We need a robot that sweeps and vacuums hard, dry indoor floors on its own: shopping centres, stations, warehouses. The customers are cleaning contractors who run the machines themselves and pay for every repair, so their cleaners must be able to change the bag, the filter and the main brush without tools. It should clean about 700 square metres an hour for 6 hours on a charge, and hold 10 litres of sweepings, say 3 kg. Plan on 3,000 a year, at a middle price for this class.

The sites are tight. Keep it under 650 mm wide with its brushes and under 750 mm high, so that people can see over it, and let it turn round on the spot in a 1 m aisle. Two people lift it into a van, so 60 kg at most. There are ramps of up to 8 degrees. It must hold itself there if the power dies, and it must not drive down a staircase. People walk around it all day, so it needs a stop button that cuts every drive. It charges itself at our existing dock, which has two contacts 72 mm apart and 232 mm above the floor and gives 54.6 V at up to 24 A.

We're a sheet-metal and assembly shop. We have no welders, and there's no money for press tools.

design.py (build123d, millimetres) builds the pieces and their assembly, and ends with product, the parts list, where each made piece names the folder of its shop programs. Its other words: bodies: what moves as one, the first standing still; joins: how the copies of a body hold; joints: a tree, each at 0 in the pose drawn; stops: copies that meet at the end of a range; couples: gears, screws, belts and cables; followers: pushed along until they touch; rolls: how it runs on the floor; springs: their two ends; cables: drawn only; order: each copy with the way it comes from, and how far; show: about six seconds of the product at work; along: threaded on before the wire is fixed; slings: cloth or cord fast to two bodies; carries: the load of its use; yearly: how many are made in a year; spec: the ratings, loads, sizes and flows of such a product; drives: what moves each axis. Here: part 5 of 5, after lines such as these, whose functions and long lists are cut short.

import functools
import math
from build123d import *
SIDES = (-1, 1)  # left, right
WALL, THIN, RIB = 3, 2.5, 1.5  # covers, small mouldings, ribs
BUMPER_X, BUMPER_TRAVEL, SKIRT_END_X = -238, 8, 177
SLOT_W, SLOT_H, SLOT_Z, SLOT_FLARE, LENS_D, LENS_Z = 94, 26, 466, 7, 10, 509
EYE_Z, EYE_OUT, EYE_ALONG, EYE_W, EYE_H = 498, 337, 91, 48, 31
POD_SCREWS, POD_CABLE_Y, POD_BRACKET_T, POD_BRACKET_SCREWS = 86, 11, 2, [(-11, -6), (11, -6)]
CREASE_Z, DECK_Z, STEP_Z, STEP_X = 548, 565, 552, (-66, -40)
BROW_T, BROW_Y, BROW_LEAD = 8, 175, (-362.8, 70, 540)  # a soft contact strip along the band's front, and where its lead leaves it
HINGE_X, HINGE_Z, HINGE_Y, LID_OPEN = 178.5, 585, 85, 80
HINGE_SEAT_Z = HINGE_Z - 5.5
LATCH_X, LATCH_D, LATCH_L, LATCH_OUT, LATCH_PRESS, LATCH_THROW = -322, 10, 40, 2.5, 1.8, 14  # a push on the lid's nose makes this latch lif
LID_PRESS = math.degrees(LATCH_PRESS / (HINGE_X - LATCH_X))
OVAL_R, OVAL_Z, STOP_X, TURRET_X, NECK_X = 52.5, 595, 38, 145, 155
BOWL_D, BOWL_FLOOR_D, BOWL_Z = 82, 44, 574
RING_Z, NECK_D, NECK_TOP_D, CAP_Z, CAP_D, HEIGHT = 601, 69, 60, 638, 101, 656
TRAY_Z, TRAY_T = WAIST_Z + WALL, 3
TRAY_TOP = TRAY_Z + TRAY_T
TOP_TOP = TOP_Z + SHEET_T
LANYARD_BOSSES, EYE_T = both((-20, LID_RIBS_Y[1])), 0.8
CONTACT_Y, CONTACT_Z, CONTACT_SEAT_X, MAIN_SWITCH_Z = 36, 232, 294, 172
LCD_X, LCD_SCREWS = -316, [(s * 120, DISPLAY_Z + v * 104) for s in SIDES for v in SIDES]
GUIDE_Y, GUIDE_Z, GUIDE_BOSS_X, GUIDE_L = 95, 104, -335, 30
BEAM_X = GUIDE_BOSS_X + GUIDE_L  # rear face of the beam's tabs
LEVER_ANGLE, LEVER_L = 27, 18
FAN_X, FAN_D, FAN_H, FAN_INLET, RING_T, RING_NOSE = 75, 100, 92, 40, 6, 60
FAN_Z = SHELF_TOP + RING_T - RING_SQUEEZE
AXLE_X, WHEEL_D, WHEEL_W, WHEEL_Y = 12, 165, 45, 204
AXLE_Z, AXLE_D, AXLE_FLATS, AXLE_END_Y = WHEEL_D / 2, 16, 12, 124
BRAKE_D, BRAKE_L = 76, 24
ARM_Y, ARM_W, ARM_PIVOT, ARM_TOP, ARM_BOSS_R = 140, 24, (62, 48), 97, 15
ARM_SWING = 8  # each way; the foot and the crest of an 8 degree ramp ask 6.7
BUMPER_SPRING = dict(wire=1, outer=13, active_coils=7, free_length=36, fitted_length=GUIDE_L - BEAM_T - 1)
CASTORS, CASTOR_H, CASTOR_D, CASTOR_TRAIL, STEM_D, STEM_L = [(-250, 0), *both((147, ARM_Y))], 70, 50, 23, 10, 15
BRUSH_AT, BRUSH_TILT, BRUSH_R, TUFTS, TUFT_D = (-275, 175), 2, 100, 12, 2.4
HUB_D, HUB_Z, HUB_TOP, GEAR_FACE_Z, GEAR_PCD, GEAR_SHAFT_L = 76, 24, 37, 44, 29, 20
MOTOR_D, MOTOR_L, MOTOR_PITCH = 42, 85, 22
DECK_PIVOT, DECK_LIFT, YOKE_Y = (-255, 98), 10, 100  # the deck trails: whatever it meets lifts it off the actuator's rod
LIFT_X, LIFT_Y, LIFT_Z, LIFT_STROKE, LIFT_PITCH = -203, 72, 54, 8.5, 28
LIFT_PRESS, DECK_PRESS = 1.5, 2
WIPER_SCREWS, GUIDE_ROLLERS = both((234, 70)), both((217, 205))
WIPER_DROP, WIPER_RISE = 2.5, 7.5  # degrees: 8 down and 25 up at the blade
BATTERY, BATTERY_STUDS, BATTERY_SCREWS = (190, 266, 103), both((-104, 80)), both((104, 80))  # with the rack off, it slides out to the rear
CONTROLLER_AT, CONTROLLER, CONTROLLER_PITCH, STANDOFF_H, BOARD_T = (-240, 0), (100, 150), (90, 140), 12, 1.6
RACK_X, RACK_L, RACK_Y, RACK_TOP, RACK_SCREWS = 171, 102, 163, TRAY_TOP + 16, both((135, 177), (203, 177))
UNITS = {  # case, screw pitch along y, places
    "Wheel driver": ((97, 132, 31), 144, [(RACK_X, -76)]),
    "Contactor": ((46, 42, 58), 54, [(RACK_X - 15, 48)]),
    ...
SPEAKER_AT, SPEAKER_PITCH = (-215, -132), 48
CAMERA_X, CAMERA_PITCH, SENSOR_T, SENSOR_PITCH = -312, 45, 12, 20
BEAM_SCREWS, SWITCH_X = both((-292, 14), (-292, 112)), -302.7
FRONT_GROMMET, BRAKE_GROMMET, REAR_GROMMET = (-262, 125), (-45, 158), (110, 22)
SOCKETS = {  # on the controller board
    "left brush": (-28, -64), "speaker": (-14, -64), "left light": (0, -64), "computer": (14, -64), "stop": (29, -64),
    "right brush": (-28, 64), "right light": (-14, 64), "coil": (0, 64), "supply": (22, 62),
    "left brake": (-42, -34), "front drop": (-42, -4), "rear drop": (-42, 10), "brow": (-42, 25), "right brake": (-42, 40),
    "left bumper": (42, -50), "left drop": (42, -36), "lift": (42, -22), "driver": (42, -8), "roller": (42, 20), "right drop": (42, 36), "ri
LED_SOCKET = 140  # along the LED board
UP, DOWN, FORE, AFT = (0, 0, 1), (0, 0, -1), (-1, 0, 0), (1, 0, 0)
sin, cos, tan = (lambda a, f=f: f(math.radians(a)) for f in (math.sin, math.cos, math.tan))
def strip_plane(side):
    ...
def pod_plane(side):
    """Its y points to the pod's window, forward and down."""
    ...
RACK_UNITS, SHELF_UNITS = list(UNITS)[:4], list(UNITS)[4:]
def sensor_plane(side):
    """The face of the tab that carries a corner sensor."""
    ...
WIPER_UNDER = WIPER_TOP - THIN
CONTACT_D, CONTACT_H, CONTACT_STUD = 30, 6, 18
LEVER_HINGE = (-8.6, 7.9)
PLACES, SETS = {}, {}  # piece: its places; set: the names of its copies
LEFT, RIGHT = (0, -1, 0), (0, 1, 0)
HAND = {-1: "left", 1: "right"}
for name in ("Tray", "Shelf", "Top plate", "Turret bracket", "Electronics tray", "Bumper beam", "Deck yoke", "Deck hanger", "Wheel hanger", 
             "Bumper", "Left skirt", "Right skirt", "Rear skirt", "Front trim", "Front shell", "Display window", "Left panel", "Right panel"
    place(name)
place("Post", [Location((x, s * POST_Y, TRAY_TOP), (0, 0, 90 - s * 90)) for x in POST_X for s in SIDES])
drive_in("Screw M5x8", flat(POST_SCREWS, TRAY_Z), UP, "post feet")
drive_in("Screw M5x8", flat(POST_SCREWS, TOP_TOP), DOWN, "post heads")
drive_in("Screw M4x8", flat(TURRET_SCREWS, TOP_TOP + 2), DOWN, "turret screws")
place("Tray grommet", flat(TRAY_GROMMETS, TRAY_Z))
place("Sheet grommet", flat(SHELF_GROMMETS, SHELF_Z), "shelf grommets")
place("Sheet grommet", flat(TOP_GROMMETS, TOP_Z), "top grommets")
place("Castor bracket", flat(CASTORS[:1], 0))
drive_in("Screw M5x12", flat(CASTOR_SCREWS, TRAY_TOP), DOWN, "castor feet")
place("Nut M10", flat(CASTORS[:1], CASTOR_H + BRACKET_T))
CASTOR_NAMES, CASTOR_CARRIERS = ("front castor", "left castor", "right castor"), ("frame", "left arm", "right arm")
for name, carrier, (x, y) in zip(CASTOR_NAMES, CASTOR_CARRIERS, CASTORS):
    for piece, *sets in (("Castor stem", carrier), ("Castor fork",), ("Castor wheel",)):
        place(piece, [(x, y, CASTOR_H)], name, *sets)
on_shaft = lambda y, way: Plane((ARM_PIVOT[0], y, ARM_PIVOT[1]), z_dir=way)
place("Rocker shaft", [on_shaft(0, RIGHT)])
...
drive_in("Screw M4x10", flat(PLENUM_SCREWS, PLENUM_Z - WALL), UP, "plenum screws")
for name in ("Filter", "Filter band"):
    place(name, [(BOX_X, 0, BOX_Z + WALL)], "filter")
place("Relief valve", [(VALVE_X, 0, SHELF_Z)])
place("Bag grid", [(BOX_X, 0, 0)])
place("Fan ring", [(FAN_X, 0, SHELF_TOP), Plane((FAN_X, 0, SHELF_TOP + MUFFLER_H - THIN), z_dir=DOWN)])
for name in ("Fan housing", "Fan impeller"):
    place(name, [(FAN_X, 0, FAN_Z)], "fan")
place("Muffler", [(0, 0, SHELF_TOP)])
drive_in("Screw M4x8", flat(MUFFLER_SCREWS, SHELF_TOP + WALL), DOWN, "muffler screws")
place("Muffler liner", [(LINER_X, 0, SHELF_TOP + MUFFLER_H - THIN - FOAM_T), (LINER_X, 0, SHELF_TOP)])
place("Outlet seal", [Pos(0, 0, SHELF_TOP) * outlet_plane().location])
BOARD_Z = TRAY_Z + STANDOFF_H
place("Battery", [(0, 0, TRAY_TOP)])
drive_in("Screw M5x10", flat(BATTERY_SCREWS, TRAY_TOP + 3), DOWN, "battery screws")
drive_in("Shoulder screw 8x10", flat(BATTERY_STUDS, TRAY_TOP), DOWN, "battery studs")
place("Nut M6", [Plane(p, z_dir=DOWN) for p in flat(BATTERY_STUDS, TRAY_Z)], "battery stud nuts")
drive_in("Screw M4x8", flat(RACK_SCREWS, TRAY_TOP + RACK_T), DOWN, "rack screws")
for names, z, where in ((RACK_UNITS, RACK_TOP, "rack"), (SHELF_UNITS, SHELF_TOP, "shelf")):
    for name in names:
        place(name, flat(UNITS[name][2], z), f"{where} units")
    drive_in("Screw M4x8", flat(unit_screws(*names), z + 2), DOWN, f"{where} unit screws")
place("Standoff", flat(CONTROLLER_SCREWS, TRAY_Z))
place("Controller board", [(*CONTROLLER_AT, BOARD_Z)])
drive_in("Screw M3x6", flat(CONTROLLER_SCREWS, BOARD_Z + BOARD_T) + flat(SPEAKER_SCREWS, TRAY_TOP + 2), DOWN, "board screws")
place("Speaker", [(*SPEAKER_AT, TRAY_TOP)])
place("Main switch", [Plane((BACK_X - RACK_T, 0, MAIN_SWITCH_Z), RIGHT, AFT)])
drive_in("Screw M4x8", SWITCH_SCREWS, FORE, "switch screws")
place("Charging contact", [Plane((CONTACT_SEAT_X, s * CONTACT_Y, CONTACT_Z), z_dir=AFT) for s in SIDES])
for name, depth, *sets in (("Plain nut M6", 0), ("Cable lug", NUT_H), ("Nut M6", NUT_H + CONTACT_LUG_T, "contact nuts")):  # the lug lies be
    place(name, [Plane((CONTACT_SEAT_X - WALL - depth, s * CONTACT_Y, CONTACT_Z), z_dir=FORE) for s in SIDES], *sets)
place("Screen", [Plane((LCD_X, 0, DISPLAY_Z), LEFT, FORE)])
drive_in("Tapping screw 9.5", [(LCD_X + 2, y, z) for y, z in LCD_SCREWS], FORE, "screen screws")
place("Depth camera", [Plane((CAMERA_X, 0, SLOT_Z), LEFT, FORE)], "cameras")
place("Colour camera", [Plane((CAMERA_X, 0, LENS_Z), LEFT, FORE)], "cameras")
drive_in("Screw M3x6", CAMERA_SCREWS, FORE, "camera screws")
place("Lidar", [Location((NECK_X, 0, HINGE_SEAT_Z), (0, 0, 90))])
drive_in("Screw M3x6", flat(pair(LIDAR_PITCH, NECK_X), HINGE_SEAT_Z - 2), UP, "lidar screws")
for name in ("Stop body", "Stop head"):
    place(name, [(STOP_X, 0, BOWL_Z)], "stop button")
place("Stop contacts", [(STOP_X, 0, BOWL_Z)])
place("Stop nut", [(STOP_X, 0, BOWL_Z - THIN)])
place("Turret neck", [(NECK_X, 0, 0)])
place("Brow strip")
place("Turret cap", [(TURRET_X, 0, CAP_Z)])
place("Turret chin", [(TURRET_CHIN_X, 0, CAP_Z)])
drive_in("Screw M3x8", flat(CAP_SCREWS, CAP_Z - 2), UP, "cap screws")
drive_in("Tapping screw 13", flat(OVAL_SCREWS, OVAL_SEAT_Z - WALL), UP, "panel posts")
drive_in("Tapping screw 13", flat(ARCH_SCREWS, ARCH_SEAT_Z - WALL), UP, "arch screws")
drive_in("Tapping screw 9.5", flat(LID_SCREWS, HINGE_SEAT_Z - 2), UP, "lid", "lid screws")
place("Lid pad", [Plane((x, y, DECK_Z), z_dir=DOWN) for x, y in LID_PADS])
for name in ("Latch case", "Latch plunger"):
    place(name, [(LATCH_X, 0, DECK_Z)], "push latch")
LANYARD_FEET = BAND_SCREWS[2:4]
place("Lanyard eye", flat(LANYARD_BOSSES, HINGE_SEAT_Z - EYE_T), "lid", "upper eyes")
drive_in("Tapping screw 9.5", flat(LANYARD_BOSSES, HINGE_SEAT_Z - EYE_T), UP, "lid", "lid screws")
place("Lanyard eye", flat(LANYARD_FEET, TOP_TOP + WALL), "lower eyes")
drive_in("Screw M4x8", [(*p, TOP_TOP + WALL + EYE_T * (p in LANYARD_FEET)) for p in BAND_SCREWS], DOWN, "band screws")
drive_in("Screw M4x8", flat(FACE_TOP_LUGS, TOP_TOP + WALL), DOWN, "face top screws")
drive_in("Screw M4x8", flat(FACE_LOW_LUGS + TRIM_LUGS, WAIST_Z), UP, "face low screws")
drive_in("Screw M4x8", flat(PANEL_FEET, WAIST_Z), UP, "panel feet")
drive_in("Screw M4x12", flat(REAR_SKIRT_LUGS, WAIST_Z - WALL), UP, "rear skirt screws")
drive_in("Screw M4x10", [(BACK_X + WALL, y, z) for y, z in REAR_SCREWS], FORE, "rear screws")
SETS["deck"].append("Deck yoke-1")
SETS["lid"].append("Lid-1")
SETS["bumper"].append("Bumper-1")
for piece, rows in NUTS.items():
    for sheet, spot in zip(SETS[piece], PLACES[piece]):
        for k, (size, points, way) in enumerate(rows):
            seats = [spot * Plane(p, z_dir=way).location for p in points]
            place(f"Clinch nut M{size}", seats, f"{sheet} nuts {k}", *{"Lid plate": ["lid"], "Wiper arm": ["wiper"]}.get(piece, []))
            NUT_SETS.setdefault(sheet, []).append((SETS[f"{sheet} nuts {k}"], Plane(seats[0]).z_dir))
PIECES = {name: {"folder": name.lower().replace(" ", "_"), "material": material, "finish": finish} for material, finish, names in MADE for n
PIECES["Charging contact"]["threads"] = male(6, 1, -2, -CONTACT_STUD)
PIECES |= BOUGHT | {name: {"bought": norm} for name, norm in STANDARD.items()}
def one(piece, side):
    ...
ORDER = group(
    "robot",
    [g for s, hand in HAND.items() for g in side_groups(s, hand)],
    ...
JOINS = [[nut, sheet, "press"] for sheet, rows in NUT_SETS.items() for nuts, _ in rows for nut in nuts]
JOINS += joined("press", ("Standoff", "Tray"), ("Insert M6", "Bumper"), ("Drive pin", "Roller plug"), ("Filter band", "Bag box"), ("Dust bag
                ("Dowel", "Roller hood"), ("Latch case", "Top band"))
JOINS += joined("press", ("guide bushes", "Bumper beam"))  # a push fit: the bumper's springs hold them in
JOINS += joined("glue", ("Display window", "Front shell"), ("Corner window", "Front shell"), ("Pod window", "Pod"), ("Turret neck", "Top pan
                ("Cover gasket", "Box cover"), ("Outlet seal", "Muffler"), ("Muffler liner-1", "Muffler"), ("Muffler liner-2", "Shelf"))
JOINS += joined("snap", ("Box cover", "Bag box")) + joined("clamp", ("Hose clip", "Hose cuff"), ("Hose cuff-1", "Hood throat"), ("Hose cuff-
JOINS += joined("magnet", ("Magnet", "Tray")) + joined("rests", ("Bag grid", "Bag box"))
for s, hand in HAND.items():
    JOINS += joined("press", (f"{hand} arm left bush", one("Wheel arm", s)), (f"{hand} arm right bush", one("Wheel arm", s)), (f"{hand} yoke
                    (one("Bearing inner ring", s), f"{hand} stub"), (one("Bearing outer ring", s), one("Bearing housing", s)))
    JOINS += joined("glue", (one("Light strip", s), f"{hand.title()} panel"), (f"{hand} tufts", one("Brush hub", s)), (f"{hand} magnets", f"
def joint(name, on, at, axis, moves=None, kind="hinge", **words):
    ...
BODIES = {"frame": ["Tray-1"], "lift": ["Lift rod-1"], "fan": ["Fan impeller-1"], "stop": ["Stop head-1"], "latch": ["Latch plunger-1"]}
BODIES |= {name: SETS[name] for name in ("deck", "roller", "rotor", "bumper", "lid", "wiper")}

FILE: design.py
JOINTS = [joint("lift", "frame", (LIFT_X, LIFT_Y, LIFT_Z), AFT, kind="slide", range=[-LIFT_PRESS, LIFT_STROKE]),
          joint("deck", "frame", (DECK_PIVOT[0], 0, DECK_PIVOT[1]), LEFT, range=[-DECK_PRESS, DECK_LIFT]),
          joint("wiper", "frame", on_shaft(0, LEFT).origin, LEFT, range=[-WIPER_DROP, WIPER_RISE], holds_by="load"),
          joint("roller", "deck", ROLLER_AXIS, RIGHT), joint("rotor", "deck", MOTOR_AXIS, RIGHT),
          joint("fan", "frame", (FAN_X, 0, FAN_Z), UP),
          joint("bumper", "frame", (BEAM_X, 0, GUIDE_Z), AFT, kind="slide", range=[0, BUMPER_TRAVEL]),  # it also swings 2 degrees on its loose guides
          joint("lid", "frame", (HINGE_X, 0, HINGE_Z), RIGHT, range=[-LID_PRESS, LID_OPEN], holds_by=["Hinge fixed leaf-1", "Hinge moving leaf-1"]),
          joint("latch", "frame", (LATCH_X, 0, DECK_Z), UP, kind="slide", range=[-LATCH_PRESS, LATCH_THROW], holds_by=["Latch case-1", "Latch plunger-1"]),
          joint("stop", "frame", (STOP_X, 0, BOWL_Z), DOWN, kind="slide", range=[0, 4], holds_by=["Stop body-1", "Stop head-1"])]
DRIVES = [{"joint": "roller", "by": ["Roller motor-1", "Roller motor shaft-1"], "rated": 0.38, "peak": 0.55, "speed": 9000},
          {"joint": "lift", "by": ["Lift case-1", "Lift rod-1"], "rated": 150, "peak": 200, "speed": 10},
          {"joint": "fan", "by": ["Fan housing-1", "Fan impeller-1"], "rated": 0.14, "peak": 0.2, "speed": 144000}]
SPRINGS, STOPS = [], [{"joint": "bumper", "at": BUMPER_TRAVEL, "between": ["Bumper-1", "Bumper beam-1"]},
                      {"joint": "lid", "at": LID_OPEN, "between": ["Lid-1", "Rear arch-1"]},  # the two lanyards go taut just before, and take the hand's force
                      {"joint": "lid", "at": -LID_PRESS, "between": ["Lid-1", "Lid pad-1"]}, {"joint": "bumper", "at": 0, "between": [SETS["guide screws"][0], "Bumper beam-1"]},
                      {"joint": "wiper", "at": -WIPER_DROP, "between": ["Wiper arm-1", "Stop washer-1"]}, {"joint": "wiper", "at": WIPER_RISE, "between": ["Wiper arm-1", "Wiper post-1"]}]
for s, hand in HAND.items():
    arm, wheel, brush, y = f"{hand} arm", f"{hand} wheel", f"{hand} brush", s * ARM_Y
    BODIES |= {name: SETS[name] for name in (arm, wheel, brush)} | {f"{hand} guide roller": [one("Guide roller", s)], f"{hand} feeler": [one("Switch lever", s)]}
    JOINTS += [joint(arm, "frame", on_shaft(y, LEFT).origin, LEFT, range=[-ARM_SWING, ARM_SWING], holds_by="load"),
               joint(wheel, arm, (AXLE_X, s * WHEEL_Y, AXLE_Z), LEFT),
               joint(brush, "frame", brush_frame(s).position, Plane(brush_frame(s)).z_dir * s),
               joint(f"{hand} guide roller", "wiper", (*GUIDE_ROLLERS[s > 0], WIPER_UNDER - 5), UP),
               joint(f"{hand} feeler", "frame", switch_frame(s).from_local_coords((*LEVER_HINGE, 3.2)), UP, range=[0, LEVER_ANGLE - 2])]
    DRIVES += [{"joint": wheel, "by": [one("Hub stator", s), one("Hub rotor", s)], "rated": 5.5, "peak": 16, "speed": 1200, "brake": True},  # the controller allows 0.5 m/s, and 0.2 downhill
               {"joint": brush, "by": [one("Gear motor", s), one("Gear shaft", s)], "rated": 0.6, "peak": 1.3, "speed": 1200}]
    SPRINGS += [{"copy": one("Bumper spring", s), "from": ["bumper", [GUIDE_BOSS_X, s * GUIDE_Y, GUIDE_Z]], "to": ["frame", [GUIDE_BOSS_X + BUMPER_SPRING["fitted_length"], s * GUIDE_Y, GUIDE_Z]]}]
    STOPS += [{"joint": arm, "at": u * ARM_SWING, "between": [one("Wheel arm", s), buffer]} for u, buffer in zip(SIDES, SETS["Buffer"][s > 0::2])]
for name, carrier, (x, y), fork, wheel in zip(CASTOR_NAMES, CASTOR_CARRIERS, CASTORS, SETS["Castor fork"], SETS["Castor wheel"]):
    BODIES |= {name: [fork], f"{name} wheel": [wheel]}
    JOINTS += [joint(name, carrier, (x, y, CASTOR_H), UP), joint(f"{name} wheel", name, (x + CASTOR_TRAIL, y, CASTOR_D / 2), LEFT)]


# ---------------------------------------------------------------- cables
def lead(d, colour, *way, on="frame", fixed=3):
    """A cable along straight runs with round corners; its first points ride on a body."""
    points = [Vector(p) for p in way]
    runs = [(b - a).normalized() for a, b in zip(points, points[1:])]
    through = [(points[0], runs[0])]
    for p, a, b in zip(points[1:], runs, runs[1:]):
        back = 3.6 * d * tan(a.get_angle(b) / 2)
        through += [(p - a * back, a), (p + b * back, b)]
    through.append((points[-1], runs[-1]))
    return {"d": d, "finish": f"{colour} plastic", "through": [[on if k < fixed else "frame", list(p), list(run)] for k, (p, run) in enumerate(through)]}


def down_to(x, y, z, end):
    return (x, y, z), (x, y, end)


def to_socket(name, z, pin=0):
    return down_to(CONTROLLER_AT[0] + SOCKETS[name][0] + 1.25 * pin, SOCKETS[name][1], z, BOARD_Z + BOARD_T)


def through_tray(side, dx, dy, z, name, top):
    """From z under the tray up through a front grommet, off its middle, and over to a socket."""
    return *down_to(FRONT_GROMMET[0] + dx, side * (FRONT_GROMMET[1] + dy), z, top), *to_socket(name, top)


def to_computer(x, y, z, end):
    """Down at x, then into the computer's front or rear face."""
    return *down_to(x, y, z, end), (COMPUTER_X + math.copysign(UNITS["Computer"][0][0] / 2, x - COMPUTER_X), y, end)


def under_sensor(side, z):
    x, y, _ = sensor_plane(side).offset(SENSOR_T / 2).origin
    return down_to(x, y, EYE_Z - 9, z)


COMPUTER_X, POLE_X, POLE_Z = UNITS["Computer"][2][0][0], BATTERY[0] / 2 + 8, TRAY_TOP + 85
DRIVER_TOP, CONTACTOR_TOP, FUSE_TOP, GUARD_TOP = (RACK_TOP + UNITS[name][0][2] for name in RACK_UNITS)
SWITCH_TOP, UNDER_TRAY = MAIN_SWITCH_Z + 19, TRAY_Z - 10

# 46.8 V, 40 A: battery, fuse, main switch. It feeds both converters, and through the contactor the wheel driver (2 x 15 A), whose fused outlet feeds the fan (9 A).
# 54.6 V, 24 A from the dock: through the charge guard's fuse and diode, the main switch and the main fuse. No current can leave the battery by the contacts.
# 24 V, 10 A: converter to controller. The controller feeds the lights, the brakes (0.35 A each) and, through its relay, the roller motor (3.4 A, 5 at most), the side brush motors (1 A each, 1.9 at most) and the lift (0.5 A).
# 12 V, 10 A: converter to computer, which feeds the screen and, at 5 V, the lidar, the cameras and the corner sensors.
# 5 V, 1 A: on the controller, for its logic, the speaker and the four drop sensors; the lift's potentiometer has 3.3 V.
# The stop button has two channels, and the controller compares them: one feeds the coils of the contactor and the relay, the other the brakes. It cuts every drive, and the computer stays on.
# The controller reads back the relay's output, and over CAN the contactor's. Bumper switches (on their closed contacts) and drop sensors pull their inputs low while all is well, so a broken lead stops the robot. The brow strip's end resistor does the same for its lead.
# Each hub motor's cable holds its phases, Hall sensors and encoder; CAN links computer, controller and wheel driver, which also sets the fan's speed.
CABLES = [
    lead(5, "red", (POLE_X, 68, POLE_Z), (150, 68, POLE_Z), *down_to(150, 118, POLE_Z, FUSE_TOP)),  # battery to fuse
    lead(5, "red", *down_to(192, 118, FUSE_TOP, 218), *down_to(237, 18, 218, SWITCH_TOP)),  # to the main switch
    lead(5, "red", *down_to(237, -18, SWITCH_TOP, 242), *down_to(168, 38, 242, CONTACTOR_TOP)),  # to the contactor
    lead(5, "red", *down_to(144, 38, CONTACTOR_TOP, 236), *down_to(144, -25, 236, DRIVER_TOP)),  # to the wheel driver
    lead(5, "black", (POLE_X, -56, POLE_Z), *down_to(160, -56, POLE_Z, DRIVER_TOP)),  # battery minus
    lead(4, "red", *down_to(168, 58, CONTACTOR_TOP, 245), *down_to(191, 113, 245, 298), (167, 113, 298)),  # converters, plus
    lead(4, "black", *down_to(180, -56, DRIVER_TOP, 258), *down_to(193, 119, 258, 304), (167, 119, 304)),  # converters, minus
    lead(5, "black", (93, 135, 296), (77, 135, 296)),  # from converter to converter
    lead(4, "black", *down_to(208, -25, DRIVER_TOP, 252), *down_to(199, 114, 252, 312), (178, 88, 312), (155, 88, 287), *down_to(155, 0, 287, 347), (FAN_X + 32, 0, 347)),  # fan
    lead(4, "black", (3, 150, 297), *down_to(-14, 150, 297, 168), (-110, 150, 168), *to_socket("supply", 168)),
    lead(4, "black", (120, 103, 303), *down_to(120, 86, 303, 398), *down_to(120, -83, 398, 303), (120, -99, 303)),  # computer
    lead(6, "black", (AXLE_X, -AXLE_END_Y - 8, AXLE_Z), (AXLE_X, -100, AXLE_Z), *down_to(110, -22, 95, 202), *down_to(150, -117, 202, DRIVER_TOP), on="left arm"),
    lead(6, "black", (AXLE_X, AXLE_END_Y + 8, AXLE_Z), (AXLE_X, 100, AXLE_Z), *down_to(110, 22, 95, 202), *down_to(192, -35, 202, DRIVER_TOP), on="right arm"),
    lead(5, "red", (CONTACT_SEAT_X - CONTACT_STUD, CONTACT_Y, CONTACT_Z), *down_to(198, CONTACT_Y, CONTACT_Z, GUARD_TOP)),  # contact to charge guard
    lead(5, "red", *down_to(212, 56, GUARD_TOP, 228), *down_to(174, 48, 228, CONTACTOR_TOP)),  # to the contactor's supply terminal
    lead(5, "black", (CONTACT_SEAT_X - CONTACT_STUD, -CONTACT_Y, CONTACT_Z), (255, -CONTACT_Y, CONTACT_Z), *down_to(170, -48, CONTACT_Z, DRIVER_TOP)),  # contact to minus
    lead(4, "black", MOTOR_AXIS + Vector(0, 118, MOTOR_D / 2), (MOTOR_AXIS.X, 118, 110), *through_tray(1, 3, 3, 110, "roller", 186), on="deck", fixed=1),
    lead(3, "black", (FRONT_GROMMET[0] + 2, LIFT_Y + 20, LIFT_Z), *through_tray(1, 2, -4.5, LIFT_Z, "lift", 178)),
    lead(2.5, "grey", (-321, 9, 120), (-321, 27, 120), (-290, 27, 114), (-288, 112, 114), *through_tray(1, -5.5, 0, 114, "front drop", 182)),
    lead(2.5, "grey", (266, -9, UNDER_TRAY), (266, -27.5, UNDER_TRAY), *down_to(110, -27.5, UNDER_TRAY, 172), (110, -141, 172), (-110, -141, 172), *to_socket("rear drop", 172)),
    lead(2.5, "black", *down_to(*SPEAKER_AT, TRAY_TOP + 16, 164), *to_socket("speaker", 164)),
    lead(3, "grey", *down_to(200, -127, DRIVER_TOP, 195), (180, -146, 195), (-110, -146, 195), *to_socket("driver", 195)),
    lead(3, "grey", (10, -162, 303), *down_to(-66, -162, 303, 215), *to_socket("computer", 215)),
    lead(3, "yellow", (156, 69, 192), (156, 92, 192), (120, 92, 192), (120, 142, 192), (0, 142, 192), (-60, 142, 160), (-170, 125, 160), *to_socket("coil", 160)),
    *(lead(2.4, "yellow", (STOP_X + 8.9, y, 544), *down_to(72, y, 544, z), (-5, -170, z), *down_to(-73, y - 157, z, z - 224), *to_socket("stop", z - 224, pin)) for y, z, pin in ((-4, 430, -2), (1, 433, 2))),  # stop button, a pair for each channel
    lead(3, "grey", (NECK_X - 19, 0, 587), *down_to(123, 0, 587, 542), *down_to(78, 3, 542, 440), *to_computer(172, -140, 440, 305)),  # lidar
    lead(3.5, "grey", (-319, -45, SLOT_Z), (-319, -90, SLOT_Z), (-260, -140, SLOT_Z), *to_computer(-25, -140, SLOT_Z, 310)),  # depth camera
    lead(3, "grey", (-316, -15, LENS_Z), (-316, -85, LENS_Z), (-260, -147, LENS_Z), *to_computer(-19, -147, LENS_Z, 303)),  # colour camera
    lead(3, "grey", *under_sensor(-1, 474), (-240, -154, 474), *to_computer(-13, -154, 474, 296)),
    lead(3, "grey", *under_sensor(1, 445), (-290, 100, 445), (-290, -100, 445), (-255, -133, 445), *to_computer(-31, -133, 445, 289)),
    lead(5, "black", (LCD_X + 7, -126, 350), *to_computer(-39, -126, 350, 303)),  # screen
    lead(2.4, "grey", BROW_LEAD, *down_to(-349, *BROW_LEAD[1:], 517), *down_to(-303, BROW_LEAD[1], 517, 174), *to_socket("brow", 174)),  # brow strip
    *(lead(3.5, "grey", eye, (eye.X, y, eye.Z), *to_computer(165, end, eye.Z, 305)) for s, y, end in ((-1, -160, -160), (1, 100, -120)) for eye in [pod_plane(s).from_local_coords((0, POD_CABLE_Y, 2))])]

for s, hand in HAND.items():
    motor, light, tab_y = Plane(brush_frame(s)).offset(GEAR_FACE_Z + 90), strip_plane(s).from_local_coords((s * LED_SOCKET, 0, -WALL - 9 - BOARD_T)), 43.6 * s + 0.6
    CABLES += [lead(3, "black", motor.origin, motor.offset(30).origin, *to_socket(f"{hand} brush", 163)),
               lead(2.5, "black", light, (light.X, s * 150, light.Z), *to_socket(f"{hand} light", light.Z)),
               lead(2.5, "black", (AXLE_X - BRAKE_D / 2, s * 162, AXLE_Z), *down_to(BRAKE_GROMMET[0], s * BRAKE_GROMMET[1], AXLE_Z, 156), (-150, s * BRAKE_GROMMET[1], 156), *to_socket(f"{hand} brake", 156), on=f"{hand} arm", fixed=1),
               lead(2.5, "grey", (SWITCH_X + 9.2, tab_y, UNDER_TRAY + 3.5), (-291, s * 62, UNDER_TRAY - 1), (-286, s * 110, UNDER_TRAY - 1), *through_tray(s, -2.5, -4.5, UNDER_TRAY - 1, f"{hand} bumper", 166)),
               lead(2.5, "grey", (-243, s * 201, UNDER_TRAY - 1), (-243, s * 150, UNDER_TRAY - 1), *through_tray(s, -2.5, 4.5, UNDER_TRAY - 1, f"{hand} drop", 170))]
for (x0, y0), (x1, y1) in zip(LANYARD_BOSSES, LANYARD_FEET):  # the lid's lanyards lie folded on the band
    side, rest = math.copysign(1, y0), STEP_Z + 6
    CABLES.append(lead(1.5, "grey", (x0 + 4, y0, HINGE_SEAT_Z - EYE_T / 2), (x0 + 14, y0, HINGE_SEAT_Z - EYE_T / 2), (x1 + 60, y0, rest), (x1 + 60, y1 - side * 30, rest), *down_to(x1 + 3.5, y1, rest, TOP_TOP + WALL + EYE_T), on="lid", fixed=1))

sweeping = lambda n: {"left brush": 720 * n, "right brush": 720 * n, "roller": 1440 * n, "fan": 3600 * n}
product = {
    "name": "Autonomous commercial floor sweeper",
    "yearly": 3000,
    "pieces": PIECES,
    "bodies": BODIES,
    "joins": JOINS,
    "joints": JOINTS,
    "drives": DRIVES,
    "stops": STOPS,
    "springs": SPRINGS,
    "couples": [{"follows": "rotor", "drive": "roller", "between": ["Motor pulley-1", "Roller pulley-1"], "belt": "Belt-1"}],
    "followers": [{"joint": "deck", "between": ["Deck yoke-1", "Lift rod-1"], "toward": -1}, {"joint": "latch", "between": ["Latch plunger-1", "Lid-1"], "toward": 1},
                  *({"joint": f"{hand} feeler", "between": [one("Switch lever", s), "Bumper-1"], "toward": -1} for s, hand in HAND.items())],
    "slings": [["Hose-1", "frame", "deck"]],
    "rolls": {"along": list(FORE), "wheels": [[f"{hand} wheel", one("Tyre", s)] for s, hand in HAND.items()] + [[f"{name} wheel", wheel] for name, wheel in zip(CASTOR_NAMES, SETS["Castor wheel"])]},
    "cables": CABLES,
    "order": ORDER,
    "show": [{"move": {"lift": LIFT_STROKE}, "seconds": 0.6},
             {"move": {"roll": 150}, "seconds": 1},
             {"move": {"lift": 0}, "seconds": 0.6},
             {"move": {"roll": 700, **sweeping(1)}, "seconds": 2.5, "steady": True},
             {"move": {"bumper": BUMPER_TRAVEL}, "seconds": 0.2},
             {"move": {"roll": 550, "bumper": 0}, "seconds": 0.8},
             {"move": {"lid": -LID_PRESS}, "seconds": 0.2},
             {"move": {"lid": LID_OPEN}, "seconds": 1},
             {"move": {"lid": 0}, "seconds": 1}],
    "carries": [{"on": ["Bag grid-1"], "newtons": 30}],  # 10 litres of sweepings
    "spec": {"size": [675, 2 * (BRUSH_AT[1] + BRUSH_R), HEIGHT], "grams": 52000, "volts": 46.8, "watts": 300, "run_hours": 6}}  # the width is over the bristles; the body is 516 over its pods
